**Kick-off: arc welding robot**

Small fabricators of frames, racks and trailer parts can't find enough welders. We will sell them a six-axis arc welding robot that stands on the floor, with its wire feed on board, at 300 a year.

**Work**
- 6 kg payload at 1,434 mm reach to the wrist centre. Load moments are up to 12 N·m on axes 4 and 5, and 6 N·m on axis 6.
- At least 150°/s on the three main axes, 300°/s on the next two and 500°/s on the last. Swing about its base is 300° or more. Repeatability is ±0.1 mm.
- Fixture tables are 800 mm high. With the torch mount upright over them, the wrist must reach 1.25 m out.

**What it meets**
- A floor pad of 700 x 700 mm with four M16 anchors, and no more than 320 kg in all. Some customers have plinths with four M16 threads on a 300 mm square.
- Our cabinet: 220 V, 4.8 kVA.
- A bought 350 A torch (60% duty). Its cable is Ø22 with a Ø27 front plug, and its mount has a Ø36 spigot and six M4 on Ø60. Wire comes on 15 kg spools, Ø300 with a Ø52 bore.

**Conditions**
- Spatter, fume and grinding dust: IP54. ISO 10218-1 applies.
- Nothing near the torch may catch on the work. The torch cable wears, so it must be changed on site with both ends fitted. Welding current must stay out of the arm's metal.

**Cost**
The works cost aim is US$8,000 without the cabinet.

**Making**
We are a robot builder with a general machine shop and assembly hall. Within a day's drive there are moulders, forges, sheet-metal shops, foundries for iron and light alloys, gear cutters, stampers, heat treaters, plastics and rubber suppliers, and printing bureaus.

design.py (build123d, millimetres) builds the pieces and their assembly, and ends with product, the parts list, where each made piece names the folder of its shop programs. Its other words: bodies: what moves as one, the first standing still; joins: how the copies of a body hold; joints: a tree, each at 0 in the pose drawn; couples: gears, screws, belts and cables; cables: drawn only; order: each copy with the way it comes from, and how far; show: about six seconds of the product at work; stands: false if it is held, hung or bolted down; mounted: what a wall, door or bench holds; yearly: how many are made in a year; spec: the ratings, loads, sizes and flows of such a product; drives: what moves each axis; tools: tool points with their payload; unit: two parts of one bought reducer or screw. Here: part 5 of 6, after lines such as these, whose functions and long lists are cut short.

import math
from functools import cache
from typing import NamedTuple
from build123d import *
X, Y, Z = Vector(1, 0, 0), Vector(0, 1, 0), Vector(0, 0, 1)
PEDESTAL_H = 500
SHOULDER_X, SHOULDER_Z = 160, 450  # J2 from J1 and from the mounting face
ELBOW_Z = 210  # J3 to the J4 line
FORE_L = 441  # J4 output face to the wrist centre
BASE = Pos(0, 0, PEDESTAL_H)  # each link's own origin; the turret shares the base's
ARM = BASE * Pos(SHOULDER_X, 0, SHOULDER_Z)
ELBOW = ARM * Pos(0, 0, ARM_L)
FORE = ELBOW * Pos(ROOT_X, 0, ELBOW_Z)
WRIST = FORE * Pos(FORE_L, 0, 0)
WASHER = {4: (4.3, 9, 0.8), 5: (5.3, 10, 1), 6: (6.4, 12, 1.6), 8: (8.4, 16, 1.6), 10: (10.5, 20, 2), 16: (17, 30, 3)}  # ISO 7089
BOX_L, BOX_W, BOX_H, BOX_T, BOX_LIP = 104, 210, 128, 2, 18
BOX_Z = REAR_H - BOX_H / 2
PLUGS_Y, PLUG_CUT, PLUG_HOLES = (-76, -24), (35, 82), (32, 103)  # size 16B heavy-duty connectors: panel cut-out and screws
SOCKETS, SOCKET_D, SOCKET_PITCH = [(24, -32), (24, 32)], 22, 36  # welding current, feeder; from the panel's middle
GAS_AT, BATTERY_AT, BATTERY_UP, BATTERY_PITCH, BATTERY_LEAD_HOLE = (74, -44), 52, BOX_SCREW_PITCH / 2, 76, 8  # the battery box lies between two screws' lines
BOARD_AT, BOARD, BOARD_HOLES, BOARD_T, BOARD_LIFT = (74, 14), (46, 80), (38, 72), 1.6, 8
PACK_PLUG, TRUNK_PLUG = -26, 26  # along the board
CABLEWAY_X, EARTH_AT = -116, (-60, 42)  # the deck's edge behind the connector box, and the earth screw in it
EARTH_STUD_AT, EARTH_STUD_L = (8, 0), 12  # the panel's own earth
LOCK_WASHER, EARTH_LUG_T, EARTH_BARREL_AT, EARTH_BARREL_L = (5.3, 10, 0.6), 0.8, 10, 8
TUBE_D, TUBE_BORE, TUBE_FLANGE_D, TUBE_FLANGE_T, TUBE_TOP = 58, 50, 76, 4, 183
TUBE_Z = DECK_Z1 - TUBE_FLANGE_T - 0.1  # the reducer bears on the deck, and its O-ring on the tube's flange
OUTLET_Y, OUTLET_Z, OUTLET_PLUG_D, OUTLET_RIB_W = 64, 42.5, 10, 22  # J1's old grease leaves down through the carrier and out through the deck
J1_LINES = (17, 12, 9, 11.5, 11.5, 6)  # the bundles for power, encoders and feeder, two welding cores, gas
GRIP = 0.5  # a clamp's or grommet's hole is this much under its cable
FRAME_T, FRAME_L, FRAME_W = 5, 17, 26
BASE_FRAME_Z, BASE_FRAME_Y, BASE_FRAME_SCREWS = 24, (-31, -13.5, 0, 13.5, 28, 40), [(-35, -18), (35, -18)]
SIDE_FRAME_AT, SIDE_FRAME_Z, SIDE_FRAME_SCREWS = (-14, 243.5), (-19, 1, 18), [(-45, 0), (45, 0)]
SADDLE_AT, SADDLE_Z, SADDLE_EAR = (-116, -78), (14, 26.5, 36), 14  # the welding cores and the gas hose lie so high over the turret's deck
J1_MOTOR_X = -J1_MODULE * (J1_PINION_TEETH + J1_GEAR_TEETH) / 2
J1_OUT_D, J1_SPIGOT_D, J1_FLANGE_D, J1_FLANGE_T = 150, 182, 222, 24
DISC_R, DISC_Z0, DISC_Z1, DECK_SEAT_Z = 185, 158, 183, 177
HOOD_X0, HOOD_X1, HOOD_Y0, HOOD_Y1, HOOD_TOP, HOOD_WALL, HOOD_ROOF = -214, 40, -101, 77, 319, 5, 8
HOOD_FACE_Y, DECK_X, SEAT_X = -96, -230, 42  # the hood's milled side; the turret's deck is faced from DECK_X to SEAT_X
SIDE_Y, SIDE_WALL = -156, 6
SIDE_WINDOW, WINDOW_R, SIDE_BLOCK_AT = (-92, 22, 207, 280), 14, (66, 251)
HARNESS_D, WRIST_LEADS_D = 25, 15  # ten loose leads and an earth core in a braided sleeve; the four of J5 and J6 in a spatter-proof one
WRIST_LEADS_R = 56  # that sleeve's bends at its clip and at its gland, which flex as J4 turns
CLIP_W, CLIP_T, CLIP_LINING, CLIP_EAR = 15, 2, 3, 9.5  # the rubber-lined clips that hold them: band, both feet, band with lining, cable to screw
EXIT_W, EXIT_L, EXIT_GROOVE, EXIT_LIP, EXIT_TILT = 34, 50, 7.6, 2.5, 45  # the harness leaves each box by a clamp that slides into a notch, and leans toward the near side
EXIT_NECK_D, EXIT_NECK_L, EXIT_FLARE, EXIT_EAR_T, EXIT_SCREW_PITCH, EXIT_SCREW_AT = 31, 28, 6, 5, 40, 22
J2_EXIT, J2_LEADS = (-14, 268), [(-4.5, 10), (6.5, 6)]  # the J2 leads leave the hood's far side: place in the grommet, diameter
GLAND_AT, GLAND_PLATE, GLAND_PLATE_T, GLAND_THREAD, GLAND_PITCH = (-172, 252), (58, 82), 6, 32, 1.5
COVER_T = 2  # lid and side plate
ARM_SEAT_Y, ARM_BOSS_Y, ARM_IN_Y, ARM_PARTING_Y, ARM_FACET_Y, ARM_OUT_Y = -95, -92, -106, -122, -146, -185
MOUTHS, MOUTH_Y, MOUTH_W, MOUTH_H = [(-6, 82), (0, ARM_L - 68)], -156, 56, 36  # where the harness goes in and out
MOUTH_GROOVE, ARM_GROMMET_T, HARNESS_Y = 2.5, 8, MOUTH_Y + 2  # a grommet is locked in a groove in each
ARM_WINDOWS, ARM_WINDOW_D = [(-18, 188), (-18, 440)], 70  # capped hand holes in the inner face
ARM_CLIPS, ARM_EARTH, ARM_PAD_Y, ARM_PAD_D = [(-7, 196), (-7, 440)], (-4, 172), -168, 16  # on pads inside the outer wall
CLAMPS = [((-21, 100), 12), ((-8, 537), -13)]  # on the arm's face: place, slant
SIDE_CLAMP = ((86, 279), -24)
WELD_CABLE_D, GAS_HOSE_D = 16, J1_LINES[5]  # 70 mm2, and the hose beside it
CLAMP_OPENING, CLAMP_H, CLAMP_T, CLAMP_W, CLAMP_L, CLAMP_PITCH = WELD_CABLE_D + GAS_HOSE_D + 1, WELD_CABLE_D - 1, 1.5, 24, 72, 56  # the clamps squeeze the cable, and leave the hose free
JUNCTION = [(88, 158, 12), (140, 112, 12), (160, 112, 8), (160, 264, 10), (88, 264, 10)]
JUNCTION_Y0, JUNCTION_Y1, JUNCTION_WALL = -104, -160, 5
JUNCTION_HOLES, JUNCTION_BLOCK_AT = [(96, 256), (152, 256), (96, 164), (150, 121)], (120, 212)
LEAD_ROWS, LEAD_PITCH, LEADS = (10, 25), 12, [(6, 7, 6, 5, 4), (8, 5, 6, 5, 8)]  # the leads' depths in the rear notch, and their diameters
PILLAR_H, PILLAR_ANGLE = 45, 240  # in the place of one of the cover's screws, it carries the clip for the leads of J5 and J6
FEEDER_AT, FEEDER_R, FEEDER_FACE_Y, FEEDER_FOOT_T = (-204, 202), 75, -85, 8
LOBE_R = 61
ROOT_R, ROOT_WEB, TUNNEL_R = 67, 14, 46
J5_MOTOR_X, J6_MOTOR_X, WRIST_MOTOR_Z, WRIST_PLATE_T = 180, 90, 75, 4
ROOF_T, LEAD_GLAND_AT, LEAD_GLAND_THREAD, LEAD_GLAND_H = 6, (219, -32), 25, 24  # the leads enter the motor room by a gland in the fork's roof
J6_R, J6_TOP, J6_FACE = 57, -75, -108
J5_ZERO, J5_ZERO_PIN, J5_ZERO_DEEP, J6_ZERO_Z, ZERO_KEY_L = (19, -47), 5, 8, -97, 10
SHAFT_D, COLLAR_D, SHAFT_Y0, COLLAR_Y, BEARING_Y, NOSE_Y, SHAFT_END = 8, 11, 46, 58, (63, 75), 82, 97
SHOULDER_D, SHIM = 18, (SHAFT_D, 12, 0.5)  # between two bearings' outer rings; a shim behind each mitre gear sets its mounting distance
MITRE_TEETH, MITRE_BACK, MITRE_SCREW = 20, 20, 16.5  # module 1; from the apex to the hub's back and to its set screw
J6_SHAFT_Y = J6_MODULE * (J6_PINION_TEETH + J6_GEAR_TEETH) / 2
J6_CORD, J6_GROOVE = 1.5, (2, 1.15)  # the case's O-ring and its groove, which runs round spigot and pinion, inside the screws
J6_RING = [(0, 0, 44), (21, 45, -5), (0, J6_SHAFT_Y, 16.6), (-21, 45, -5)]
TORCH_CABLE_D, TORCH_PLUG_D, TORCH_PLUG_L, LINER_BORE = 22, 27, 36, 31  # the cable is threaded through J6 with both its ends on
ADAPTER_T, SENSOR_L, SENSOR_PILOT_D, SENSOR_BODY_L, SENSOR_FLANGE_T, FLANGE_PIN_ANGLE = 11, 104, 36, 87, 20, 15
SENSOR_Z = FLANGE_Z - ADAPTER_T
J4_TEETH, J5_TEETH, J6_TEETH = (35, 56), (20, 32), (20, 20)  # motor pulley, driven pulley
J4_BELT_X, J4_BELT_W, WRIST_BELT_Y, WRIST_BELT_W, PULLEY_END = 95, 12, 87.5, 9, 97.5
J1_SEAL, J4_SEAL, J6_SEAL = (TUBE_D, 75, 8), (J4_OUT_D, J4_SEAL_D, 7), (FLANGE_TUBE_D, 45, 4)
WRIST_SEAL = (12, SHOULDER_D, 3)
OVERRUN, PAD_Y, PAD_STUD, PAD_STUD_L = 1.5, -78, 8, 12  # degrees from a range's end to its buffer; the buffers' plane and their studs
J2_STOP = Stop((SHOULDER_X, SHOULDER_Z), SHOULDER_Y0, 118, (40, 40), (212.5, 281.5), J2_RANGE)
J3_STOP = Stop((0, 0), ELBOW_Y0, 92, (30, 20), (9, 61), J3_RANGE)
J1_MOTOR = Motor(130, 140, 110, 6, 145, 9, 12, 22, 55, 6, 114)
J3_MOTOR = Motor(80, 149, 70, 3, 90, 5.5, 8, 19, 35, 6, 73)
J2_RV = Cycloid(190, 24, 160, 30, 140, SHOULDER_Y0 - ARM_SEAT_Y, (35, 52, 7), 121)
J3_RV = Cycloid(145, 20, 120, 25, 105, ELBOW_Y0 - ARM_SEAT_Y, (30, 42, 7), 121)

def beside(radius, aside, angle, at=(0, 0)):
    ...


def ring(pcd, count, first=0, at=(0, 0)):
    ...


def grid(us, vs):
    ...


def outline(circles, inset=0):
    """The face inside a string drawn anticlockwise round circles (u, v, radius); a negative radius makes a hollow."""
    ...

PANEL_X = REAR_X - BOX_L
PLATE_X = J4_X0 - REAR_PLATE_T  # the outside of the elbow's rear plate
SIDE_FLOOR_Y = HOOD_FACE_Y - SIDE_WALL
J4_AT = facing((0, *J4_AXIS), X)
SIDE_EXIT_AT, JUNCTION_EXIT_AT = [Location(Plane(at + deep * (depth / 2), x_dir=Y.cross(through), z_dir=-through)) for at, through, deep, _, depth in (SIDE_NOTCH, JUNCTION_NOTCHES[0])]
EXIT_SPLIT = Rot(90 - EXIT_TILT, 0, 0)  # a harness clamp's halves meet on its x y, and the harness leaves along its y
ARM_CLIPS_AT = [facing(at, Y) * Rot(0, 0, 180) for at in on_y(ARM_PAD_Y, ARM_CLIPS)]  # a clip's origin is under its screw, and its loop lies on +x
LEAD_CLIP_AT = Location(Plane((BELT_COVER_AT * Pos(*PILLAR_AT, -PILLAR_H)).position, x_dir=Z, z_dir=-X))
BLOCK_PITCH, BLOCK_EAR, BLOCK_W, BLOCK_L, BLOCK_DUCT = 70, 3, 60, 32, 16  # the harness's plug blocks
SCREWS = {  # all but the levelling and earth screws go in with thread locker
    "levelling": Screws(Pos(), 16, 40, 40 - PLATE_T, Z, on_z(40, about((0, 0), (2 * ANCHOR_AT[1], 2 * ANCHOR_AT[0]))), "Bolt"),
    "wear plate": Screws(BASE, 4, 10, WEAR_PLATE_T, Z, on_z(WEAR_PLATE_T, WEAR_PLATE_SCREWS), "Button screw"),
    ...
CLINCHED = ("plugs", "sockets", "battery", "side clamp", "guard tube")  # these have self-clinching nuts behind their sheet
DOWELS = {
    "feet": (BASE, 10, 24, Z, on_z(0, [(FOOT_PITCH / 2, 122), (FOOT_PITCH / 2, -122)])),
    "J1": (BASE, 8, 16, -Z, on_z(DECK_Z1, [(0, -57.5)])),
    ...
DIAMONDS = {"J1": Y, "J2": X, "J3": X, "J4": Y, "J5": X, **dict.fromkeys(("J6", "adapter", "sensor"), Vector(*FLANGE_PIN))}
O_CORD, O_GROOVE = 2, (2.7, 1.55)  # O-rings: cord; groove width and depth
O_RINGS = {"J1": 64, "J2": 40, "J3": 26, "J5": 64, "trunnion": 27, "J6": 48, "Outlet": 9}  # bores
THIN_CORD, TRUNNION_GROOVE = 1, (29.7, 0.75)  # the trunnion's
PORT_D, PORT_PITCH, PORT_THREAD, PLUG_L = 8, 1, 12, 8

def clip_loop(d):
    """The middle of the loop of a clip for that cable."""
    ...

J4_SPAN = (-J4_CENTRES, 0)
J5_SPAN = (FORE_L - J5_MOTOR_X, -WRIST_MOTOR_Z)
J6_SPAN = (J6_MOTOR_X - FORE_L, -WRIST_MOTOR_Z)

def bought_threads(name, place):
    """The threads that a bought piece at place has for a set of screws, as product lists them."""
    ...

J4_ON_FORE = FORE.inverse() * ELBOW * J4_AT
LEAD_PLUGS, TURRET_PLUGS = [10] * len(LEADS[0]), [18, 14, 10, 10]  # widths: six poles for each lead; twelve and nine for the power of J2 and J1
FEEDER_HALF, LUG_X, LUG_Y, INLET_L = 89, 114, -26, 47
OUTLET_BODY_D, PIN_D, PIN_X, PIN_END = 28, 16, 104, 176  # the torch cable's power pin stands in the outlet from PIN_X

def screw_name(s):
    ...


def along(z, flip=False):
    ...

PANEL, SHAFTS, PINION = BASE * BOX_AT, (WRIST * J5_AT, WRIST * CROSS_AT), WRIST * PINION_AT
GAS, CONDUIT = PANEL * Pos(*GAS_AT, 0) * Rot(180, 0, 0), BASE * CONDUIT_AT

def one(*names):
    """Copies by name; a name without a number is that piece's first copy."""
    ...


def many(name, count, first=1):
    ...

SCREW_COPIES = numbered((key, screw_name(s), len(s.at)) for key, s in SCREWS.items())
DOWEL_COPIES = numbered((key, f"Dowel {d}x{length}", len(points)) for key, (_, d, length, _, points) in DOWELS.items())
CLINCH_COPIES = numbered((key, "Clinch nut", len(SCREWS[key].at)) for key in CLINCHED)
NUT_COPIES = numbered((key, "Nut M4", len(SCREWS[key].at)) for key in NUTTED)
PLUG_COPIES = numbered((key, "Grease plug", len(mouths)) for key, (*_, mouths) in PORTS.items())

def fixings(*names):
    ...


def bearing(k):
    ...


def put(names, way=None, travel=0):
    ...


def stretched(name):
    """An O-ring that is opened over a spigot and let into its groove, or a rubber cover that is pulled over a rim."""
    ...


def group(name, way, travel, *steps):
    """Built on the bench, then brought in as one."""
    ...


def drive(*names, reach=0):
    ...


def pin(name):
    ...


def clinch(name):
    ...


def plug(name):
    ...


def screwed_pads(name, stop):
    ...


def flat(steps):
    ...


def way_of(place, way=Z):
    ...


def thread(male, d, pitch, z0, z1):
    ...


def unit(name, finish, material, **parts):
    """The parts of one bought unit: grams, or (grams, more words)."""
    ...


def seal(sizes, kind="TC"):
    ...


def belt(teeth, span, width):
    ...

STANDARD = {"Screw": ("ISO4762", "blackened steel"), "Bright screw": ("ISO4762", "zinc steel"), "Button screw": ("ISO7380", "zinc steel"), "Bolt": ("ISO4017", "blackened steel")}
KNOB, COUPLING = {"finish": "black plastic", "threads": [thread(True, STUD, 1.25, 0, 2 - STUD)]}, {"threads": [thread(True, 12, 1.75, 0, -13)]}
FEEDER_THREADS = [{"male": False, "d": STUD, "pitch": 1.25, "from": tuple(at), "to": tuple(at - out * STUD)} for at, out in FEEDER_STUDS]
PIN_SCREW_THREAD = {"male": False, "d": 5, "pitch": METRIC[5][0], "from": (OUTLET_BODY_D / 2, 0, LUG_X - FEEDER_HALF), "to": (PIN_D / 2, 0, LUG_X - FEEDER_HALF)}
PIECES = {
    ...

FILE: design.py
    **unit("hollow strain wave reducer, 180 flange, 50:1, with output bearing", "steel", "steel", J4_reducer_case=3200, J4_output=(2200, {"threads": bought_threads("J4 output", J4_ON_FORE)}),
           J4_wave_generator=(1100, {"threads": bought_threads("J4 pulley", J4_AT)})),
    **unit("cup strain wave reducer, 93 flange, 50:1, with output bearing", "steel", "steel", J5_reducer_case=560, J5_flexspline=350,
           J5_wave_generator=(70, {"threads": [{"male": False, "d": 4, "pitch": 0.7, "from": (8, 0, J6_SHAFT_Y + MITRE_SCREW), "to": (SHAFT_D / 2, 0, J6_SHAFT_Y + MITRE_SCREW)}]})),
    **unit("hollow strain wave reducer, 114 case, bore 39, 30:1, with sealed output bearing", "steel", "steel", J6_reducer_case=(1150, {"finish": "blackened steel"}),
           J6_output=(450, {"finish": "blackened steel", "threads": bought_threads("tool flange", Pos())}), J6_wave_generator=250),
    **unit("mitre gear, module 1, 20 teeth, hardened", "steel", "steel",
           Mitre_gear=(16, {"threads": [{"male": False, "d": 4, "pitch": 0.7, "from": (8, 0, MITRE_SCREW), "to": (SHAFT_D / 2, 0, MITRE_SCREW)}]})),
    "J4 belt": belt(J4_TEETH, J4_SPAN, J4_BELT_W), "J5 belt": belt(J5_TEETH, J5_SPAN, WRIST_BELT_W), "J6 belt": belt(J6_TEETH, J6_SPAN, WRIST_BELT_W),
    "608 inner ring": {"bought": "BEARING 608"}, "608 outer ring": {"bought": "BEARING 608"},
    **unit("ball bearing 6809-2RS 45 x 58 x 7", "steel", "steel", **{"6809 inner ring": 15, "6809 outer ring": 25}),
    **unit("ball bearing 6814 70 x 90 x 10", "steel", "steel", **{"6814 inner ring": 50, "6814 outer ring": 85}),
    "J1 oil seal": seal(J1_SEAL), "J2 oil seal": seal(J2_RV.seal), "J3 oil seal": seal(J3_RV.seal), "J4 oil seal": seal(J4_SEAL),
    "J6 oil seal": seal(J6_SEAL, "G"), "Wrist oil seal": seal(WRIST_SEAL, "G"),
    "V-ring": {"bought": "V-ring V-300L, for shafts of 290 to 310", "finish": "black rubber", "material": "rubber NBR"},
    **{f"{joint} O-ring": {"bought": f"ORING {O_RINGS[joint]}x{O_CORD}"} for joint in ("J1", "J2", "J3", "J5", "J6", "Outlet")},
    "Motor O-ring": {"bought": f"ORING {J1_MOTOR.o_ring}x{O_CORD}"}, "J3 motor O-ring": {"bought": f"ORING {J3_MOTOR.o_ring}x{O_CORD}"},
    "Trunnion O-ring": {"bought": f"ORING {O_RINGS['trunnion']}x{THIN_CORD}"},
    "J6 case O-ring": {"bought": f"O-ring {math.floor(outline(J6_RING).outer_wire().length / math.pi - J6_CORD)} x {J6_CORD}", "finish": "black rubber", "material": "rubber NBR"},
    **{f"{joint} case O-ring": {"bought": f"ORING {spigot - 2 * O_CORD}x{O_CORD}"} for joint, spigot in (("J1", J1_SPIGOT_D), ("J2", J2_RV.spigot), ("J3", J3_RV.spigot))},
    "Grease plug": {"bought": "taper plug DIN 906 M8 x 1", "finish": "zinc steel", "material": "steel", "threads": [thread(True, PORT_D, PORT_PITCH, 0, -PLUG_L)]},  # drawn without its taper
    "Outlet plug": {"bought": "taper plug DIN 906 M10 x 1", "finish": "zinc steel", "material": "steel", "threads": [thread(True, OUTLET_PLUG_D, PORT_PITCH, 0, -PLUG_L)]},
    "Grommet": {"bought": "two-hole cable grommet 25 for a wall of 5, cables of 10 and 6", "finish": "black rubber", "material": "rubber EPDM"},
    "Access cap": {"bought": f"push-in cap {ARM_WINDOW_D}", "finish": "orange rubber", "material": "rubber EPDM"},
    "Blanking plug": {"bought": f"push-in cap {J5_ZERO_PIN}", "finish": "black rubber", "material": "rubber EPDM"},
    "Harness clip": {"bought": f"rubber-lined clip DIN 3016 {HARNESS_D} x {CLIP_W}", "finish": "zinc steel", "material": "steel", "grams": 18},
    "Lead clip": {"bought": f"rubber-lined clip DIN 3016 {WRIST_LEADS_D} x {CLIP_W}", "finish": "zinc steel", "material": "steel", "grams": 12},
    **{name: {"bought": f"split strain relief frame with inserts for {count} cables", "finish": "black plastic", "material": "PA6 V0"} for name, count in (("Base cable frame", len(J1_LINES)), ("Turret cable frame", 3))},
    "Cable saddle": {"bought": "screw-down cable tie saddle with its strap", "finish": "black plastic", "material": "PA6"},
    "Stop sleeve": {"bought": "polyurethane spring 38 x 38, bore 20, 95 Shore A", "finish": "orange rubber", "material": "TPU"},
    **{name: {"bought": "polyurethane buffer {} x {} with stud M8, 95 Shore A".format(*stop.pad), "finish": "orange rubber", "material": "TPU", "threads": [thread(True, PAD_STUD, 1.25, 0, -PAD_STUD_L)]}
       for name, stop in (("Stop pad", J2_STOP), ("Elbow stop pad", J3_STOP))},

    **unit("heavy-duty connector 16B, 40 poles, 16 A 500 V", "#6c7280 paint", "aluminium", Power_socket=220, Power_plug=300),
    **unit("heavy-duty connector 16B, 72 poles, 10 A 250 V, shielded", "#6c7280 paint", "aluminium", Encoder_socket=220, Encoder_plug=300),
    **unit("welding cable socket 50-70 with plug, 400 A", "black plastic", "brass", Welding_socket=260),
    **unit("round socket with plug, 10 poles, 10 A", "black plastic", "aluminium", Feeder_socket=110),
    **unit("gas hose bulkhead coupling M12", "brass", "brass", Gas_coupling=(60, COUPLING)),
    **unit("encoder battery box with two ER14505 primary cells, 3.6 V", "black plastic", "ABS", Battery_box=70),
    **unit("harness plug block, ten keyed plugs of 6 poles, pitch 4.2, 13 A 600 V", "white plastic", "PA6 V0", Plug_block=90),
    **unit("harness plug block, fourteen keyed plugs of 6 to 12 poles, pitch 4.2, 13 A 600 V", "white plastic", "PA6 V0", Turret_plug_block=135),
    **unit("cable gland M32 with insulated welding terminal and gas nipple", "black plastic", "PA6", Gland=(90, {"threads": [thread(True, GLAND_THREAD, GLAND_PITCH, 0, -8)]})),
    **unit("split cable gland M25 with strain relief, for 15", "black plastic", "PA6 V0", Lead_gland=(20, {"threads": [thread(True, LEAD_GLAND_THREAD, GLAND_PITCH, 0, -ROOF_T)]})),
    **unit("wire spool hub with friction brake", "black plastic", "PA6", Spool_hub=(320, {"threads": [thread(False, 10, 1.5, 0, 20)]})),
    **unit("wire conduit connector M12 with insulating liner and ferrule", "steel", "steel", Conduit_coupling=(60, COUPLING | {"finish": "blackened steel"}), Conduit_ferrule=35),
    **unit("four-roll wire feeder with gear motor, 24 V 80 W", "light grey paint", "aluminium", Feeder=(4300, {"threads": FEEDER_THREADS}), Pressure_knob=(40, KNOB), Brush_cap=(5, KNOB),
           Feed_roll=(110, {"finish": "steel"}), Inlet_guide=(40, KNOB), Inlet_ferrule=(35, {"finish": "steel"}),
           Feeder_outlet=(220, {"finish": "brass", "threads": [*KNOB["threads"], PIN_SCREW_THREAD]})),
    **unit("gas solenoid valve 24 V 6 W", "black plastic", "brass", Gas_valve=160),
    **unit("air-cooled robot MIG torch 350 A with collision sensor", "black plastic", "aluminium", Collision_sensor=900, Torch_plug=(90, {"finish": "brass"}), Power_pin=110,
           Neck_nut=(120, {"finish": "steel"}), Swan_neck=190, Gas_nozzle=(80, {"finish": "chrome"}), Contact_tip=(25, {"finish": "copper"})),

    **{screw_name(s): {"bought": f"{STANDARD[s.kind][0]} M{s.size}x{s.length}", "finish": STANDARD[s.kind][1]} for s in SCREWS.values() if s.kind in STANDARD},
    "Pillar M4x8": {"bought": f"hexagon spacer M4 x {PILLAR_H}, male and female", "finish": "zinc steel", "material": "steel", "threads": [thread(True, 4, 0.7, 0, -8), thread(False, 4, 0.7, PILLAR_H, PILLAR_H - 8)]},
    **{f"Washer M{size}": {"bought": f"ISO7089 M{size}"} for size in WASHER},
    **{f"Dowel {d}x{length}": {"bought": f"diamond dowel pin {d} x {length}, hardened, shank p6", "finish": "steel", "material": "steel"} if name in DIAMONDS else {"bought": f"ISO2338 {d}x{length}"}
       for name, (_, d, length, _, _) in DOWELS.items()},
    "Set screw M4x4": {"bought": "ISO4026 M4x4"}, "Set screw M5x6": {"bought": "ISO4026 M5x6"}, "Thin nut M12": {"bought": "ISO4035 M12"}, "Thin nut M16": {"bought": "ISO4035 M16"}, "Standoff": {"bought": f"STANDOFF M3x{BOARD_LIFT}"},
    "Clinch nut": {"bought": "CLINCH M4"}, "Earth stud": {"bought": f"STUD M5x{EARTH_STUD_L}"}, "Nut M4": {"bought": "ISO4032 M4"}, "Nut M5": {"bought": "ISO4032 M5"},
    "Earth lug": {"bought": "crimp ring lug M5, 4 mm2, angled", "finish": "copper", "material": "copper"},
    "Lock washer": {"bought": "toothed lock washer DIN 6797 A 5.3", "finish": "zinc steel", "material": "steel"},  # its teeth are left off
    "Key": {"bought": "parallel key DIN 6885 A 2 x 2 x 10", "finish": "steel", "material": "steel"},
    "Pinion washer": {"bought": "shaft end washer 6.6 x 28 x 3", "finish": "steel", "material": "steel"},
    "Pulley washer": {"bought": "shaft end washer 6.6 x 25 x 3", "finish": "steel", "material": "steel"},
    "Shim": {"bought": "shim DIN 988 {} x {} x {}".format(*SHIM), "finish": "steel", "material": "steel"},
}
PIECES["Gland plate"]["threads"] = [thread(False, GLAND_THREAD, GLAND_PITCH, 0, GLAND_PLATE_T)]
PIECES["Forearm"]["threads"] = [{"male": False, "d": LEAD_GLAND_THREAD, "pitch": GLAND_PITCH, "from": (*LEAD_GLAND_AT, TUNNEL_R + 1), "to": (*LEAD_GLAND_AT, TUNNEL_R + 1 + ROOF_T)}]

FEEDER_PARTS = [*one("Feeder", "Inlet guide", "Inlet ferrule", "Feeder outlet"), *many("Pressure knob", 2), *many("Brush cap", 2), *many("Feed roll", 4)]
TORCH_PARTS = one("Torch plug", "Collision sensor", "Neck nut", "Swan neck", "Gas nozzle", "Contact tip")

BODIES = {
    "base": one("Base"),
    "turret": [*one("Turret", "J1 reducer case", "6814 outer ring", "J1 oil seal", "J1 motor", "Hood", "Grommet", "Lid", "Side box", "Side plate", "Gland plate", "Gland", "Turret plug block", "Cable clamp", "Spool post", "Spool arm",
                    "Spool hub", "Conduit coupling", "Conduit ferrule", "Thin nut M12-2", "J2 reducer case", "J2 oil seal", "J2 motor", "J1 case O-ring", "J2 case O-ring", "Stop sleeve",
                    "Stop pin", "V-ring", "Turret cable frame", "Cable saddle", "Harness seat", "Harness cap"),
               *many("Motor O-ring", 2), *many("Stop pad", 2), *PLUG_COPIES["J1"], *PLUG_COPIES["J2"],
               *fixings("J1 case", "J1 stop", "J1 motor front", "J1 motor rear", "hood", "roof", "lid rear", "lid front", "saddle", "side box", "side block", "side frame", "side exit", "side plate", "side clamp",
                        "gland plate", "post", "spool arm", "spool hub", "J2 case", "J2 motor")],
    "J1 centre gear": one("J1 centre gear", "6814 inner ring"),
    "J1 rotor": [*one("J1 rotor", "J1 pinion", "Pinion washer"), *fixings("J1 pinion")],
    "J2 rotor": [*one("J2 rotor", "J2 input gear"), *fixings("J2 input")],

    "lower arm": [*one("Lower arm", "J2 output", "J2 O-ring", "J3 output", "J3 O-ring", "Lock washer-3", "Earth lug-3"), *many("Cable clamp", 2, 2), *many("Harness clip", 2), *many("Arm grommet", 2), *many("Access cap", 2),
                  *DOWEL_COPIES["J2"], *DOWEL_COPIES["J3"], *PLUG_COPIES["arm"], *fixings("J2 output", "J3 output", "arm clamps", "arm clips", "arm earth")],
    "elbow": [*one("Elbow", "J3 reducer case", "J3 oil seal", "J3 motor", "J3 motor O-ring", "Junction cover", "Plug block", "J4 reducer case", "Seal ring", "J4 oil seal", "Rear plate", "Guard tube", "J4 motor plate",
                   "J4 motor", "J4 belt", "Feeder bracket", "Insulator", "Gas valve", "J3 case O-ring", "Harness seat-2", "Harness cap-2", "Lead grommet", "Lead clip", "Belt cover", "Tension block",
                   "Power pin", "Set screw M5x6-2"), *FEEDER_PARTS, *many("Elbow stop pad", 2), *PLUG_COPIES["J3"],
              *fixings("J3 case", "J3 motor", "J4 case", "rear plate", "belt cover", "guard tube", "J4 motor", "J4 plate", "tension block", "tension", "junction", "junction block", "junction exit",
                       "pillar", "lead clip", "bracket rear", "bracket front", "insulator", "feeder", "valve")],
    "J3 rotor": [*one("J3 rotor", "J3 input gear"), *fixings("J3 input")],
    "J4 input": [*one("J4 wave generator", "J4 pulley"), *fixings("J4 pulley")],
    "J4 rotor": [*one("J4 rotor", "J4 motor pulley", "Pulley washer"), *fixings("J4 motor pulley")],
    "forearm": [*one("Forearm", "Lead gland", "J4 output", "Near cover", "Far cover", "J5 belt", "J6 belt", "J5 reducer case", "J5 cap", "6809 outer ring", "J5 O-ring", "Wrist oil seal", "Blanking plug"),
                *many("Wrist motor plate", 2), *many("Wrist motor", 2), *many("608 outer ring", 2),
                *DOWEL_COPIES["J4"], *fixings("J4 output", "J5 motor", "J6 motor", "J5 plate", "J6 plate", "J5 case", "near cover", "far cover")],
    "J5 rotor": [*one("Wrist rotor", "Wrist motor pulley", "Pulley flange"), *fixings("J5 motor pulley")],
    "J6 rotor": [*one("Wrist rotor-2", "Wrist motor pulley-2", "Pulley flange-2"), *fixings("J6 motor pulley")],
    "J5 input": [*one("Wrist shaft", "Key", "J5 pulley", "J5 pulley flange", "Inner spacer", "J5 wave generator", "Set screw M4x4"), *many("608 inner ring", 2), *fixings("J5 pulley")],
    "wrist": [*one("Wrist housing", "J5 flexspline", "Trunnion", "6809 inner ring", "Bearing spacer", "Set screw M5x6", "J6 oil seal", "J6 reducer case", "Wrist oil seal-2", "Trunnion O-ring", "J6 case O-ring"),
              *many("608 outer ring", 4, 3), *DOWEL_COPIES["J5"], *PLUG_COPIES["mitre"], *PLUG_COPIES["J6"], *fixings("J5 output", "trunnion", "J6 case")],
    "J6 cross shaft": [*one("Wrist shaft-2", "Key-2", "J6 pulley", "Pulley flange-3", "Inner spacer-2", "Shim", "Mitre gear", "Set screw M4x4-2"), *many("608 inner ring", 2, 3), *fixings("J6 pulley")],
    "J6 pinion": [*one("Pinion shaft", "Shim-2", "Mitre gear-2", "Set screw M4x4-3"), *many("608 inner ring", 2, 5)],
    "J6 input": one("J6 wave generator", "J6 gear"),
    "flange": [*one("Tool flange", "J6 output", "J6 O-ring", "Cable liner", "Torch adapter", "Mount cover"), *TORCH_PARTS, *DOWEL_COPIES["J6"], *DOWEL_COPIES["adapter"], *DOWEL_COPIES["sensor"], *fixings("tool flange", "adapter", "sensor")],
}

PRESSED = [  # round dowels, seals and inner rings are drawn at their nominal size, without the hundredths by which they are tight
    *[(copy, "Connector box") for copy in many("Standoff", 4)], *[(copy, "Top plate") for copy in DOWEL_COPIES["feet"]],
    *[(copy, into) for joint, into in (("J1", "J1 carrier"), ("J2", "J2 output"), ("J3", "J3 output"), ("J4", "Forearm"), ("J5", "J5 flexspline"), ("J6", "Tool flange"),
                                       ("adapter", "Torch adapter"), ("sensor", "Torch adapter")) for copy in DOWEL_COPIES[joint]],
    ("J1 oil seal", "Turret"), ("J2 oil seal", "Turret"), ("J3 oil seal", "Elbow"), ("J4 oil seal", "Seal ring"), ("J6 oil seal", "Wrist housing"),
    ("Wrist oil seal", "J5 cap"), ("Wrist oil seal-2", "Trunnion"), ("V-ring", "Turret"),
    ("6814 inner ring", "J1 centre gear"), ("6809 outer ring", "Forearm"), ("6809 inner ring", "Trunnion"),
    *[(f"608 outer ring-{k + 1}", seat_in) for k, seat_in in enumerate(("J5 cap", "J5 cap", "Trunnion", "Trunnion", "Bearing spacer", "Bearing spacer"))],
    ("608 inner ring-5", "Pinion shaft"), ("608 inner ring-6", "Pinion shaft"), ("J6 gear", "J6 wave generator"),
    *[(copy, {"side clamp": "Side plate", "guard tube": "Belt cover"}.get(name, "Connector box")) for name in CLINCHED for copy in CLINCH_COPIES[name]],
    ("Earth stud", "Connector box"), ("Grommet", "Hood"), ("Blanking plug", "Forearm"), ("Mount cover", "Collision sensor"), *[(copy, "Lower arm") for copy in many("Arm grommet", 2) + many("Access cap", 2)],
    *[(roll, "Feeder") for roll in many("Feed roll", 4)],
]
WELDED = [("Column", "Floor plate"), ("Top plate", "Column"), *[(copy, "Connector box") for copy in many("Box end", 2)]]  # fillet welds all round: MAG, and TIG on the box
GLUED = [
    ("Harness cap", "Side box"), ("Harness seat-2", "Junction cover"), ("Lead grommet", "Junction cover"),  # bedded in their notches with liquid gasket
]


def wrist_motor(joint, k, way, flange):
    """Its two leads are long enough to come out through the window, and are plugged in before the motor goes in."""
    return [*group(f"{joint} motor", way, 150, put([f"Wrist motor-{k}", f"Wrist rotor-{k}"]), put(f"Wrist motor plate-{k}", way, 30), drive(f"{joint} motor"), put(f"Wrist motor pulley-{k}", way, 26)),
            *drive(f"{joint} plate"), put(f"{joint} belt", way, 14), put([f"Pulley flange-{k}", flange], way, 5), *drive(f"{joint} motor pulley", f"{joint} pulley")]


def wrist_shaft(k, way, *inner_end):
    """Two bearings with seal and spacer between them, then from inside the shaft with what its inner end carries."""
    across = way_of(SHAFTS[k - 1], X)
    return [put(bearing(2 * k - 1), -way, 22), put(f"Wrist oil seal-{k}", way, 14), put(f"Inner spacer-{k}", way, 14), put(bearing(2 * k), way, 10),
            *group(f"wrist shaft {k}", -way, 50, put(f"Wrist shaft-{k}"), *[put(name, -way, 16) for name in inner_end], put(f"Set screw M4x4-{k}", across, 8)), put(f"Key-{k}", across, 5)]


def harness_exit(k, screws, place, way):
    """Closed on the harness, then slid into its notch."""
    out = SCREWS[screws].out
    return group(screws, way, EXIT_L + 30, put(f"Harness seat-{k}"), put(f"Harness cap-{k}", out, 20), put(NUT_COPIES[screws], way_of(place * EXIT_SPLIT, Y), 12), drive(screws))


def past_the_neck(copies, side):
    return {"put": copies, "path": [[0, 0, -SENSOR_L], [0, 100 * side, 0]]}


ORDER = flat([  # the cables are drawn in, and each cover is bedded in liquid gasket, before that cover goes on; neither is a step here
    put("Floor plate"), put("Column", Z, 20), put("Top plate", Z, 20), put(many("Thin nut M16", 4), Z, 10), drive("levelling"), pin("feet"), put("Wear plate", Z, 10), drive("wear plate"),
    group("foot", Z, 30, put("Base"), put("Tube liner", Z, 120), put("Cable tube", Z, 150), put("Base cable frame", -Z, 60), drive("base frame", reach=60),
          group("turret", Z, 200, put("Turret"), put("J1 oil seal", -Z, 80),
                group("J1 reducer", -Z, 90, put(["J1 reducer case", "J1 carrier"]), stretched("J1 case O-ring"),
                      group("centre gear", Z, 30, put("J1 centre gear"), put(["6814 inner ring", "6814 outer ring"], Z, 12))), drive("J1 case"),
                group("J1 stop", -Z, 50, put("Stop pin"), put("Stop sleeve", Z, 90)), drive("J1 stop"), put("V-ring", -Z, 110), pin("J1"), put(["J1 O-ring", "Outlet O-ring"], -Z, 10)),
          drive("J1 carrier")),
    drive("feet"), put("Lock washer", -X, 70), put("Earth lug", -X, 70), drive("earth", reach=60), plug("J1"), put("Outlet plug", Y, PLUG_L + 2),
    group("connector box", -X, 30, put("Connector box"), put("Box end", Z, 10), put("Box end-2", -Z, 10), put(many("Standoff", 4), -X, 12), clinch("plugs"), clinch("sockets"), clinch("battery"),
          put("Earth stud", -X, 16), put("Lock washer-2", X, 14), put("Earth lug-2", X, 14), put("Nut M5", X, 14), put("Gas coupling", -X, 16), put("Thin nut M12", X, 14), put("Battery board", X, 110), drive("board"),
          put(["Power socket", "Encoder socket"], -X, 20), drive("plugs"), put(["Welding socket", "Feeder socket"], -X, 20), drive("sockets"), put("Battery box", Y, 10), drive("battery")),
    drive("box"), put(["Power plug", "Encoder plug"], -X, 20),
    group("J1 motor", Z, 80, put(["J1 motor", "J1 rotor"]), put("Motor O-ring", -Z, 60), put("J1 pinion", -Z, 55), put("Pinion washer", -Z, 5), drive("J1 pinion")),
    drive("J1 motor front", "J1 motor rear"), put("Cable saddle", -Y, 30), drive("saddle"),
    put("Hood", Z, 160), drive("hood", "roof"), put("Grommet", Y, 10), put("Gland plate", -Y, 10), drive("gland plate"), put("Gland", -Y, 35), put("Side box", -Y, 100), drive("side box"),
    put(["Turret plug block", "Turret cable frame"], -Y, 70), drive("side block", "side frame"),
    put("J2 oil seal", Y, 22), screwed_pads("Stop pad", J2_STOP), group("J2 reducer", -Y, 65, put(["J2 reducer case", "J2 output"]), stretched("J2 case O-ring")), drive("J2 case"), plug("J2"), pin("J2"), put("J2 O-ring", -Y, 10),
    group("J2 motor", Y, 105, put(["J2 motor", "J2 rotor"]), put("Motor O-ring-2", -Y, 60), put("J2 input gear", -Y, 55), drive("J2 input")), drive("J2 motor"),
    group("lower arm", -Y, 60, put("Lower arm"), put(many("Harness clip", 2), Y, 80), put("Lock washer-3", Y, 70), put("Earth lug-3", Y, 70), drive("arm clips", "arm earth", reach=60), put(many("Access cap", 2), Y, 12)),
    drive("J2 output"),
    group("elbow", Y, 60, put("Elbow"), put("J3 oil seal", Y, 18), screwed_pads("Elbow stop pad", J3_STOP),
          group("J3 reducer", -Y, 60, put(["J3 reducer case", "J3 output"]), stretched("J3 case O-ring")), drive("J3 case"), plug("J3"), pin("J3"), put("J3 O-ring", -Y, 10),
          put(["J4 reducer case", "J4 output", "J4 wave generator"], X, 90), group("seal ring", X, 20, put("Seal ring"), put("J4 oil seal", -X, 10)), drive("J4 case"),
          put("J4 pulley", -X, 30), drive("J4 pulley"),
          group("J4 drive", -X, 45, put("Rear plate"), put("Tension block", -X, 10), drive("tension block"),
                group("J4 motor", -X, 45, put(["J4 motor", "J4 rotor"]), put("J4 motor plate", X, 40), drive("J4 motor"), put("J4 motor pulley", X, 35), put("Pulley washer", X, 5), drive("J4 motor pulley")),
                drive("J4 plate", "tension"), put("J4 belt", X, 25)),
          drive("rear plate"), {"group": "belt cover", "steps": [put("Belt cover"), clinch("guard tube")]}, {"put": ["@belt cover"], "path": [[-20, 0, 0], [0, 0, 200]]},
          drive("belt cover", "pillar"), put("Guard tube", -X, 140), drive("guard tube")),
    drive("J3 output"), plug("arm"), put("Arm grommet", -Z, 60), put("Arm grommet-2", Z, 60),
    group("J3 motor", Y, 95, put(["J3 motor", "J3 rotor"]), put("J3 motor O-ring", -Y, 40), put("J3 input gear", -Y, 35), drive("J3 input")), drive("J3 motor"),
    group("forearm", X, 30, put("Forearm"), pin("J4")), drive("J4 output", reach=FORE_L + LOBE_R), put("Lead gland", -Z, 90),
    group("wrist", -Z, 120, put("Wrist housing"), put("J6 oil seal", -Z, 35), plug("mitre"), plug("J6"),
          group("pinion shaft", -Z, 105, put("Bearing spacer"), put(bearing(6), -Z, 10), put("Pinion shaft", -Z, 75), put(bearing(5), Z, 22), put("Shim-2", Z, 15), put("Mitre gear-2", Z, 15), put("Set screw M4x4-3", way_of(PINION, X), 8)),
          put("Set screw M5x6", Y, 12), put("J6 case O-ring", -Z, 10), group("J6 reducer", -Z, 30, put(["J6 reducer case", "J6 output", "J6 wave generator"]), put("J6 gear", Z, 14)),
          drive("J6 case"), put("J6 O-ring", -Z, 10), group("tool flange", -Z, 70, put("Tool flange"), pin("J6")), drive("tool flange")),
    group("J5 reducer", -Y, 55, put(["J5 reducer case", "J5 flexspline"]), pin("J5")), drive("J5 output"), put("J5 O-ring", -Y, 14),
    group("J5 input", -Y, 35, put("J5 cap"), wrist_shaft(1, -Y, "J5 wave generator")), drive("J5 case"), put("J5 pulley", -Y, 18),
    put("Trunnion O-ring", Y, 20), group("trunnion", Y, 40, put("Trunnion"), put(["6809 inner ring", "6809 outer ring"], -Y, 22), wrist_shaft(2, Y, "Shim", "Mitre gear-1")), drive("trunnion"), put("J6 pulley", Y, 18),
    wrist_motor("J5", 1, -Y, "J5 pulley flange"), wrist_motor("J6", 2, Y, "Pulley flange-3"), put("Blanking plug", Y, 10),
    put("Near cover", -Y, 40), put("Far cover", Y, 40), drive("near cover", "far cover"),
    put("Lead clip", -X, 10), drive("lead clip"), put("Plug block", -Y, 10), drive("junction block"),
    group("junction", -Y, 40, put("Junction cover"), put("Lead grommet", Y, 36), harness_exit(2, "junction exit", JUNCTION_EXIT_AT, Y)), drive("junction"),
    put("Lid", Z, 10), drive("lid rear", "lid front"), harness_exit(1, "side exit", SIDE_EXIT_AT, -Y), group("side plate", -Y, 10, put("Side plate"), clinch("side clamp")), drive("side plate"), put(many("Cable clamp", 3), -Y, 10), drive("side clamp", "arm clamps"),
    group("spool bracket", Y, 40, put("Spool post"), put("Spool arm", -Y, 60), drive("spool arm"), put("Spool hub", Y, 10), drive("spool hub"),
          put(["Conduit coupling", "Conduit ferrule"], way_of(CONDUIT), 16), put("Thin nut M12-2", -way_of(CONDUIT), 12)), drive("post"),
    group("feeder bracket", -X, 60, put("Feeder bracket"), put("Insulator", Z, 10), drive("insulator")), drive("bracket rear", "bracket front"),
    put("Gas valve", Z, 40), drive("valve"), put(FEEDER_PARTS, Z, 40), drive("feeder"), put("Power pin", X, 26), put("Set screw M5x6-2", Y, 10),
    put("Cable liner", -Z, 85), group("adapter", -Z, 10, put("Torch adapter"), pin("adapter"), pin("sensor")), drive("adapter"), put(TORCH_PARTS, -Z, 16),
    past_the_neck(SCREW_COPIES["sensor"][:3], 1), past_the_neck(SCREW_COPIES["sensor"][3:], -1), stretched("Mount cover"),
])

LINKS = {"base": BASE, "turret": BASE, "lower arm": ARM, "elbow": ELBOW, "forearm": FORE, "wrist": WRIST, "flange": WRIST}


def cable(d, *route, finish="black rubber"):
    """A route names a body and lists points in its link's coordinates: (x, y, z), or (x, y, z, way) where the way is set."""
    points = []
    for item in route:
        if isinstance(item, str):
            body = item
        else:
            points.append((body, LINKS[body].position + Vector(*item[:3]), Vector(item[3]) if len(item) > 3 else None))
    through = []
    for k, (body, at, way) in enumerate(points):
        if way is None:
            come, go = at - points[k - 1][1], points[k + 1][1] - at
            way = come / come.length ** 2 + go / go.length ** 2
        through.append([body, [round(v, 2) for v in at], [round(v, 3) for v in way.normalized()]])
    return {"d": d, "finish": finish, "through": through}


def arched(route):
    """A cable whose long bends are arcs: each span within a link gets two more points."""
    through = route["through"][:1]
    for (body, a, way_a), (next_body, b, way_b) in zip(route["through"], route["through"][1:]):
        reach = math.dist(a, b) / 3 / math.cos(math.radians(Vector(way_a).get_angle(Vector(way_b))) / 4) ** 2
        span = Edge.make_bezier(a, Vector(a) + Vector(way_a) * reach, Vector(b) - Vector(way_b) * reach, b)
        through += [[next_body, [round(v, 2) for v in span @ t], [round(v, 3) for v in span % t]] for t in ((1 / 3, 2 / 3, 1) if body == next_body else (1,))]
    return route | {"through": through}


def loose(d, *route):
    """Loose cores that together fill d, with no jacket round them; they are drawn as seven strands"""
    strands, before, side = [[] for _ in range(7)], X, Y
    for body, at, way in cable(d, *route)["through"]:
        way = Vector(way)
        side, before = (side - (before + way) * (side.dot(way) / (1 + before.dot(way)))).normalized(), way
        for strand, (u, v) in zip(strands, [(0, 0), *ring(2 * d / 3, 6)]):
            strand.append([body, [round(c, 2) for c in Vector(at) + side * u + way.cross(side) * v], tuple(way)])
    return [{"d": round(d / 3 - 0.3, 1), "finish": "black rubber", "through": strand} for strand in strands]


def welding_pair(*route):
    """The welding cable and the gas hose, tied side by side so that they lie flat in the clamps."""
    middle = cable(CLAMP_OPENING, *route)

    def beside(at, way, by):
        across = Y.cross(way) + (X - Z) * abs(way.Y)
        return [round(c, 2) for c in at + (across - way * across.dot(way)).normalized() * by]

    return [arched(middle | {"d": d, "through": [[body, beside(Vector(at), Vector(way), side * (CLAMP_OPENING - d) / 2), way] for body, at, way in middle["through"]]})
            for d, side in ((WELD_CABLE_D, -1), (GAS_HOSE_D, 1))]


def through_j1(k, *lower):
    """A line's way from the base's frame, by the points under the deck, to the top of the cable tube."""
    frame = [(CABLEWAY_X - before, BASE_FRAME_Y[k], BASE_FRAME_Z, X) for before in (FRAME_L, 0)]
    return *frame, *lower, (*IN_TUBE[k], TUBE_Z + 16, Z), "turret", (*IN_TUBE[k], TUBE_TOP - 8, Z)


def through_side_frame(k):
    return [(SIDE_FRAME_AT[0], SIDE_FLOOR_Y - FRAME_T + before, SIDE_FRAME_AT[1] - SIDE_FRAME_Z[k], -Y) for before in (FRAME_L, 0)]


def over_saddle(k):
    return *SADDLE_AT, DECK_SEAT_Z + SADDLE_Z[k], -X


def turret_plug(k):
    """The top of a plug in the block's outer row."""
    return SIDE_X - BLOCK_W / 2 + 1 + sum(TURRET_PLUGS[:k]) + 2 * k + TURRET_PLUGS[k] / 2, SIDE_FLOOR_Y - 2 * LEAD_ROWS[1] + LEAD_ROWS[0], SIDE_Z + BLOCK_L / 2, (-0.5, 0, 1)


def in_exit(place, out, way=1, across=(0, 0)):
    """A point so far out along a harness clamp's bore."""
    return *(place * EXIT_SPLIT * Pos(across[0], out, across[1])).position, way_of(place * EXIT_SPLIT, Y) * way


def fanned(row, k):
    """A lead of the harness, from its plug in the turret's block to where the sleeve begins."""
    d, *across = FAN[row][k]
    return cable(d, "turret", (SIDE_X + LEAD_PITCH * (k - 2), SIDE_FLOOR_Y - LEAD_ROWS[row], SIDE_Z + BLOCK_L / 2, Z), in_exit(SIDE_EXIT_AT, SLEEVE_AT, 1, across))


def out_of_hood(k):
    return [(J2_EXIT[0] + J2_LEADS[k][0], y, J2_EXIT[1], Y) for y in (HOOD_Y1 - HOOD_WALL - 5, HOOD_Y1 + 1)]


def in_clip(place, d, way, aside=0):
    return *((place * Pos(clip_loop(d))).position + way * aside), way


def from_junction(row, place):
    """A lead's diameter, and its way from the elbow's plug block through the lead grommet."""
    y, z = JUNCTION_Y0 - LEAD_ROWS[row], JOIN_Z + LEAD_PITCH * place
    return LEADS[row][place + 2], "elbow", (JOIN_X - BLOCK_L / 2, y, z, -X), (JUNCTION[0][0], y, z, -X)


def from_gland(k):
    return "forearm", (LEAD_GLAND_AT[0] + IN_SLEEVE[k][0], LEAD_GLAND_AT[1] + IN_SLEEVE[k][1], TUNNEL_R + 1 + ROOF_T, Z)


def into_sleeve(k):
    x, y, z, way = in_clip(LEAD_CLIP_AT, WRIST_LEADS_D, Y, -CLIP_W / 2)
    return x + IN_SLEEVE[k][0], y, z + IN_SLEEVE[k][1], way - X * SLEEVE_SPLAY


FLOOR = -PEDESTAL_H
HOOD_OUT, PANEL_IN, BOARD_TOP = (-0.8, 0, -0.6), PANEL_X + 14, PANEL_X + BOARD_LIFT + BOARD_T
BARREL_TOP = LOCK_WASHER[2] + EARTH_BARREL_L
SIDE_X, SIDE_Z, JOIN_X, JOIN_Z = *SIDE_BLOCK_AT, *JUNCTION_BLOCK_AT
WELD_Y, WELD_RUN = ARM_OUT_Y - CLAMP_H / 2, [(-31, 149), (-36, 261), (-29, 396)]
IN_TUBE, DUCT_X = [(0, -12.5), (15, -2), (4, 3), (-11, -1), (-5, 12), (8, 14)], SIDE_X - BLOCK_W / 2
SLEEVE_AT, GRIP_END = 4, EXIT_NECK_L - EXIT_FLARE  # along a harness clamp's bore
FAN = [[(4, 6.5, 3.5), (6, 4.5, 8), (7, 1, 3), (6, -1, 9), (5, -6, 7.5)], [(5, 6.5, -1), (6, 6.5, -6.5), (8, 0, -5), (8, -7.5, -4), (5, -8.5, 3)]]  # each lead's diameter and its place in the sleeve
IN_SLEEVE = [(3.2, -2.8), (-3.2, -2.8), (3, 3.2), (-3, 3.2)]  # power of J5 and J6, and their encoders
SLEEVE_SPLAY = 0.2  # their slant where they enter it
TO_SLEEVE = [[(45, -100, 213, (-1, 0, -0.1))], [(69, -115, 207, (-0.3, 1.1, -0.5)), (38, -100, 201, (-0.8, -0.1, 0.4))],
             [(52, -101, 222, (-1, 0, -0.1))], [(68, -114, 227, (-0.5, 1, 0.2)), (42, -100, 227, (-1, -0.2, -0.2))]]  # their ways there from the lead grommet

# Supply, all from the cabinet, which is left out with its breakers:
#   motors      six servo drives on 220 V single phase, 4.8 kVA; rated / peak: J1 5 / 15 A, J2 10 / 30 A (two contacts and 2.5 mm2 a phase),
#               J3 and J4 4 / 12 A, J5 and J6 1.5 / 4.5 A; power cable, power trunk, plug blocks, each motor's power lead
#   earth       from the power socket to the base's screw and the connector box's stud; in each power lead to its motor's frame and so to that link;
#               and by a core of the harness to the lower arm's screw. No mains reaches the wrist
#   brakes      24 V 4 A from the brake relays, spring-applied; J1 and J2 0.9 A, J3 and J4 0.5 A, J5 and J6 0.3 A; two cores in each power lead
#   encoders    5 V 0.2 A each and a shielded RS-485 pair from its drive; encoder cable, encoder trunk, plug blocks, each encoder lead
#   back-up     3.6 V 0.3 mA from the battery box, by the battery board with its fuse and diode, into the encoder trunk
#   welding     350 A at 60% (271 A rms) from the welding source; 70 mm2, through J1 as two cores of 35, by socket, gland and feeder lug to the torch; it returns by the work clamp.
#               The insulator under the feeder and the torch adapter keep it off the arm
#   feeder      24 V 3.5 A for its motor and 0.25 A for the gas valve, from the welding source; feeder cable, feeder trunk, plug blocks
#   collision   a normally closed 24 V contact in the torch mount; torch cable, its tail at the power pin, two of the four cores in the valve's lead, plug blocks, feeder trunk, the cabinet's safety input
#   stop        the stop buttons on cabinet and pendant open both channels: drive contactors, brake relays and arc drop out
CABLES = [
    # To the cabinet and the welding source: power, encoders, feeder, welding current, gas
    cable(20, "base", (-360.4, PLUGS_Y[0], 46.2, HOOD_OUT), (-468, -76, -83), (-508, -76, -251), (-520, -76, -390), (-630, -76, FLOOR + 10, -X)),
    cable(18, "base", (-360.4, PLUGS_Y[1], 46.2, HOOD_OUT), (-462, -24, -109), (-487, -24, -280), (-503, -24, -400), (-610, -24, FLOOR + 9, -X)),
    cable(12, "base", (PANEL_X - 62, SOCKETS[1][0], BOX_Z + SOCKETS[1][1], -X), (-430, 12, 30), (-482, 8, -170), (-505, 8, -400), (-610, 8, FLOOR + 6, -X)),
    cable(WELD_CABLE_D, "base", (PANEL_X - 62, SOCKETS[0][0], BOX_Z + SOCKETS[0][1], -X), (-426, 26, -23), (-422, 32, -270), (-421, 36, -421), (-510, 40, FLOOR + WELD_CABLE_D / 2, -X)),
    cable(12, "base", (PANEL_X - 42, GAS_AT[0], BOX_Z + GAS_AT[1], -X), (-383, 72, 15), (-422, 69, -30), (-368, 74, -260), (-374, 74, -420), (-450, 74, FLOOR + 6, -X)),

    # Through J1: the trunks for power, encoders and feeder as loose ETFE cores and shielded pairs, two welding cores, gas; all are made for 360 degrees of twist a metre. Each rises in a loop under the hood
    *loose(J1_LINES[0], "base", (PANEL_IN, PLUGS_Y[0], BOX_Z, X), (-187, -44, 44), *through_j1(0, (-50, -26, 13), (-6, -11, 39)), (1, -3, 209), (8, 54, 275), (0, 47, 324), (1, -1, 339),
           *through_side_frame(0), (4, -139, 253), (DUCT_X, -143, SIDE_Z - 10, (1, 0, -0.2))),
    *loose(J1_LINES[1], "base", (PANEL_IN, PLUGS_Y[1], BOX_Z, X), (-193, -18, 48), *through_j1(1, (-48, -8, 11), (-20, -6, 12)), (19, 16, 243), (12, 41, 310), (-2, -6, 321), (15, -50, 241),
           *through_side_frame(1), (14, -140, 230), (DUCT_X, -143, SIDE_Z - 24, X)),
    *loose(J1_LINES[2], "base", (PANEL_IN + 2, SOCKETS[1][0], BOX_Z + SOCKETS[1][1], X), (-197, 11, 72), *through_j1(2, (-52, 2, 7), (-7, 12, 18)), (12, 31, 225), (25, 62, 276), (26, 12, 309), (23, -27, 242),
           *through_side_frame(2), (10, -131, 222), (DUCT_X, -126, SIDE_Z - 24, (1, 0.3, 0.4))),
    cable(J1_LINES[3], "base", (PANEL_IN + 2, SOCKETS[0][0] - 6, BOX_Z + SOCKETS[0][1], X), (-201, 14, 39), *through_j1(3, (-42, 7, 18), (-24, 3, 30)), (-29, 25, 266), (-30, 18, 286), (-23, -41, 312), (-24, -78, 284), (-59, -82, 212),
          over_saddle(0), (GLAND_AT[0] - 7, -82, GLAND_AT[1] - 12, (-0.3, 0, 1))),
    cable(J1_LINES[4], "base", (PANEL_IN + 2, SOCKETS[0][0] + 6, BOX_Z + SOCKETS[0][1], X), (-177, 33, 32), *through_j1(4, (-46, 20, 13), (-27, 16, 22)), (-27, 41, 261), (-31, 29, 305), (-32, -49, 318), (-38, -76, 278), (-49, -85, 247),
          over_saddle(1), (GLAND_AT[0] + 5, -82, GLAND_AT[1] - 8, (-0.3, 0, 1))),
    cable(J1_LINES[5], "base", (PANEL_X + 13, GAS_AT[0], BOX_Z + GAS_AT[1], X), (-185, 51, 30), *through_j1(5, (-78, 37, 20), (-24, 24, 18)), (-3, 36, 232), (-17, -22, 343), (-40, -77, 298), (-60, -81, 250),
          over_saddle(2), (GLAND_AT[0] + 11, -82, GLAND_AT[1] + 2, (-1, 0, 0.7))),

    # Earth: to the base, to the connector box, and out of the harness to the lower arm
    cable(4, "base", (PANEL_IN, PLUGS_Y[0], BOX_Z - 30, X), (-182, -63, 47), (CABLEWAY_X - BARREL_TOP, EARTH_AT[0] + EARTH_BARREL_AT, EARTH_AT[1], X), finish="green rubber"),
    cable(4, "base", (PANEL_IN, PLUGS_Y[0], BOX_Z + 30, X), (-208, -24, 100), (PANEL_X + BOX_T + BARREL_TOP, EARTH_STUD_AT[0] + EARTH_BARREL_AT, BOX_Z, -X), finish="green rubber"),
    arched(cable(4, "lower arm", (ARM_CLIPS[0][0] - 10, ARM_PAD_Y + 22, ARM_CLIPS[0][1] - CLIP_W / 2, (0.6, 0.6, -1)), (-10, -143, 181), (ARM_EARTH[0] + EARTH_BARREL_AT, ARM_PAD_Y + BARREL_TOP, ARM_EARTH[1], -Y), finish="green rubber")),

    # Encoder batteries to their board, and the board to the encoder socket
    cable(4, "base", (PANEL_X + BATTERY_AT, BOX_W / 2, BOX_Z + BATTERY_UP, -Y), (-232, 76, 88), (BOARD_TOP, BOARD_AT[0], BOX_Z + BOARD_AT[1] + PACK_PLUG, -X)),
    cable(5, "base", (BOARD_TOP, BOARD_AT[0], BOX_Z + BOARD_AT[1] + TRUNK_PLUG, X), (-210, 32, 124), (PANEL_IN, PLUGS_Y[1], BOX_Z + 30, -X)),

    # Power and encoder leads of J1 and J2
    cable(9, "turret", turret_plug(1), (21, -143, 292), (-3, -137, 291), (-26, -124, 283), (-51, -94, 263), (J1_MOTOR_X + 15, -77, 256, -X)),
    cable(6, "turret", turret_plug(2), (30, -152, 293), (16, -151, 293), (-27, -140, 281), (-60, -87, 275), (-76, -70, 296), (J1_MOTOR_X + 12, -57, 302, (-1, 0.7, 0.4))),
    cable(J2_LEADS[0][1], "turret", (DUCT_X + 1, turret_plug(0)[1] + 3, SIDE_Z + BLOCK_L / 2 - 5, (-1, 0.5, 0.2)), (14, -115, 264), (0, -69, 252), (-9, -28, 237), (-13, 27, 255), *out_of_hood(0), (35, 152, 281), (122, 113, 306), (SHOULDER_X, 107, SHOULDER_Z - 87, Z)),
    cable(J2_LEADS[1][1], "turret", turret_plug(3), (58, -142, 293), (22, -130, 290), (12, -83, 269), (21, -56, 271), (15, 4, 279), (-4, 46, 269), *out_of_hood(1), (20, 131, 301), (123, 158, 336), (SHOULDER_X, 168, SHOULDER_Z - 60.6, Z)),

    # The arm's harness, with the leads of J3 to J6 and of the feeder; none is over 8 thick, and they slide in their sleeve. It is clamped on both sides of J2 and J3,
    # and bows toward the near side over each, 460 and 500 long
    *[fanned(row, k) for row in (0, 1) for k in range(len(FAN[row]))],
    arched(cable(HARNESS_D, "turret", in_exit(SIDE_EXIT_AT, SLEEVE_AT), in_exit(SIDE_EXIT_AT, GRIP_END), (77, -223, 349, (0.18, -1, -0.16)), (123, -294, 363, (1, -0.67, 0.68)), (173, -302, 410, (0.81, 0.37, 1)), (201, -254, 458, (0.06, 1, 0.51)),
                 "lower arm", (33, -211, 23, (-0.45, 1, 0.23)), (12, -177, 41, (-0.8, 1, 0.97)), (MOUTHS[0][0], HARNESS_Y, MOUTHS[0][1], (-0.2, 0.25, 1)), *[in_clip(place, HARNESS_D, Z) for place in ARM_CLIPS_AT],
                 (MOUTHS[1][0], HARNESS_Y, MOUTHS[1][1], (0.35, -0.22, 1)), (10, -184, 579, (0, -1, 0.79)), (1, -237, 597, (-0.28, -1, -0.03)),
                 "elbow", (-2, -283, 4, (0.16, -1, 0.34)), (36, -334, 52, (0.9, -0.22, 1)), (86, -307, 104, (0.61, 1, 0.56)), (99, -229, 109, (-0.22, 1, -0.32)), in_exit(JUNCTION_EXIT_AT, GRIP_END, -1), in_exit(JUNCTION_EXIT_AT, SLEEVE_AT, -1))),
    *loose(HARNESS_D - GRIP, "elbow", in_exit(JUNCTION_EXIT_AT, SLEEVE_AT, -1), (JOIN_X + 19, JUNCTION_Y0 - 15, JOIN_Z - BLOCK_W / 2, (0.1, -0.3, 1))),

    # Power and encoder leads of J3 and J4; feeder motor; gas valve and collision contact. All leads turn toward the far side as they leave the grommet,
    # since the lower arm comes up to it at the top of J3's range
    arched(cable(*from_junction(1, -2), (64, -111, 188, (-0.2, 0.7, 0)), (30, -10, 117), (26, 24, 89), (4, 78, 52, (-0.5, 1, -0.5)))),
    arched(cable(*from_junction(0, -2), (67, -95, 183, (-0.1, 1, -0.3)), (47, -2, 110), (43, 38, 80), (28, 89, 62), (6, 132, 52, (-0.6, 1, -0.3)))),
    arched(cable(*from_junction(0, -1), (64, -88, 191, (0.1, 0.9, -0.4)), (8, -15, 161), (-10, 25.4, 161, (-0.5, 1, 0.2)))),
    arched(cable(*from_junction(1, -1), (67, -115, 197, (-0.5, 1, -0.1)), (31, -88, 185, (-1, 0.4, -0.1)), (-26, -17, 169), (-61, 27.2, 162.5, (-0.9, 1, 0.1)))),
    arched(cable(*from_junction(1, 2), (61, -107, 237, (-0.2, 0.9, -0.1)), (46, -64, 205, (-0.4, 0.2, -1)), (-4, -74, 132), (-69, -72, 110), (-146, -95, 144), (-203, -82, 177, (-0.6, 0.6, 0.4)))),
    arched(cable(*from_junction(0, 2), (68, -92, 238, (-0.3, 1, 0.1)), (0, -45, 222), (-28, -36, 155, -Z), finish="white rubber")),
    cable(4, "elbow", (FEEDER_AT[0] + PIN_END - 4, -7, ELBOW_Z - 10, (0, -0.7, -1)), (-33, -29, 155, -Z), finish="white rubber"),  # the collision contact's two cores, from the power pin to the valve's plug

    # Those of J5 and J6 run in one sleeve from the clip on the elbow, beside the torch cable through J4, to the gland on the forearm; their spare length lies in the motor room
    *[arched(cable(*from_junction(row, place), *TO_SLEEVE[k], into_sleeve(k))) for k, (row, place) in enumerate(grid((0, 1), (0,)) + grid((0, 1), (1,)))],

    arched(cable(WRIST_LEADS_D, "elbow", *[in_clip(LEAD_CLIP_AT, WRIST_LEADS_D, Y, side * CLIP_W / 2) for side in (-1, 1)], (PLATE_X, -13, ELBOW_Z + 11, X),
                 "forearm", (ROOT_WEB + 4, -16, 6, X), (LEAD_GLAND_AT[0] - WRIST_LEADS_R, LEAD_GLAND_AT[1], TUNNEL_R + 1 - LEAD_GLAND_H - WRIST_LEADS_R, X),
                 *[(*LEAD_GLAND_AT, TUNNEL_R + 1 + z, Z) for z in (-LEAD_GLAND_H, ROOF_T)], finish="dark grey rubber")),
    cable(6, *from_gland(0), (217, -24, 89), (181, -17, 103), (J5_MOTOR_X - 27, -2, WRIST_MOTOR_Z + 9.5, (-0.6, 0, -1))),
    cable(6, *from_gland(1), (205, -29, 98), (165, -20, 102), (134, -9, 101), (J6_MOTOR_X + 27, 0, WRIST_MOTOR_Z + 9.5, (-0.5, 0.3, -1))),
    cable(5, *from_gland(2), (218, -4, 91), (199, 25, 102), (J5_MOTOR_X - 27, 43, WRIST_MOTOR_Z + 7.6, (-0.6, 0.2, -1))),
    cable(5, *from_gland(3), (207, -27, 85), (168, -40, 106), (144, -43, 104), (J6_MOTOR_X + 27, -44, WRIST_MOTOR_Z + 7.6, (-0.5, 0, -1))),

    # Welding current and gas, outside the arm, bowed toward the near side for the whole ranges of J2 and J3; gas to the valve and on to the torch
    *welding_pair("turret", (GLAND_AT[0], HOOD_FACE_Y - GLAND_PLATE_T - 20, GLAND_AT[1], (0.1, -1, -0.25)), (-110, -192, 200), (-5, -182, 205), (SIDE_CLAMP[0][0], SIDE_Y - COVER_T - CLAMP_H / 2, SIDE_CLAMP[0][1], (0.41, 0, 0.91)),
                  (136, -197, 339, (0.92, -1, 0.57)), (175, -237, 442, (-0.09, 0.18, 1)), "lower arm", (1, -213, 43, (-0.55, 0.87, 1)),
                  (CLAMPS[0][0][0], WELD_Y, CLAMPS[0][0][1], (-0.21, 0, 0.98)), *[(x, WELD_Y - 1, z) for x, z in WELD_RUN],
                  (CLAMPS[1][0][0], WELD_Y, CLAMPS[1][0][1], (0.22, 0, 0.97)), (-38, -210, 615, (-0.93, -0.81, 1)),
                  "elbow", (-43, -263, 118, (0.17, -0.32, 1)), (-67, -245, 195, (-0.68, 1, 0.7)), (-87, -169, 191, (0.1, 1, -0.7)), (-89, -104, 163, (0.06, 1, -0.31)), (FEEDER_AT[0] + LUG_X - 1, LUG_Y - 3, ELBOW_Z - 12, (-0.1, 0.4, 1))),
    cable(6, "elbow", (FEEDER_AT[0] + LUG_X + 8, LUG_Y, ELBOW_Z - 8, (1, 0, -1)), (-66, -46, 160), (-52, -54, 126), (-36, -41, 111, (0.6, 1, -0.3)), finish="white rubber"),
    cable(6, "elbow", (-43, -22, 112, (-0.6, 0, 1)), (-50, -18, 160), (-56, -4, ELBOW_Z - 7, (0, 0.4, 1)), finish="red rubber"),

    # Wire conduit, beyond the J3 motor's end; torch cable with wire, current, gas and the collision contact, bowed so that it still has slack when the wrist is straight; the sensor's lead
    cable(11, "turret", (*((CONDUIT * along(94)).position - BASE.position), way_of(CONDUIT)), (-457, 168, 624), (-619, 168, 563), (-681, 174, 431), (-558, 184, 328), (-416, 194, 394), (-372, 204, 560),
          "elbow", (-534, 82, -138), (-524, 45, 26), (-483, 12, 135), (FEEDER_AT[0] - FEEDER_HALF - INLET_L - 52, 0, ELBOW_Z, X)),
    cable(TORCH_CABLE_D, "elbow", (FEEDER_AT[0] + PIN_END, 0, ELBOW_Z, X), (PLATE_X - 20, 2, ELBOW_Z, X), "forearm", (ROOT_WEB + 10, 2, 0, X), (150, 0, 0, X), (FORE_L - 80, 0, 46, X),
          "wrist", (0, 0, -34, -Z), "flange", (0, 0, J6_TOP, -Z), (0, 0, SENSOR_Z - 10 + TORCH_PLUG_L, -Z)),
    cable(6, "flange", (-42, 0, SENSOR_Z - 66, (-0.7, 0, -0.7)), (-53, 0, SENSOR_Z - 92), (-40, 0, SENSOR_Z - 113), (-16, 0, SENSOR_Z - 117, X)),
]

product = {
    "name": "Six-axis arc welding robot, 6 kg, 1434 mm, on a pedestal",
    "yearly": 300,
    "pieces": PIECES,
    "bodies": BODIES,
    "joins": [[*one(*pair), how] for how, pairs in (("weld", WELDED), ("press", PRESSED), ("glue", GLUED)) for pair in pairs],
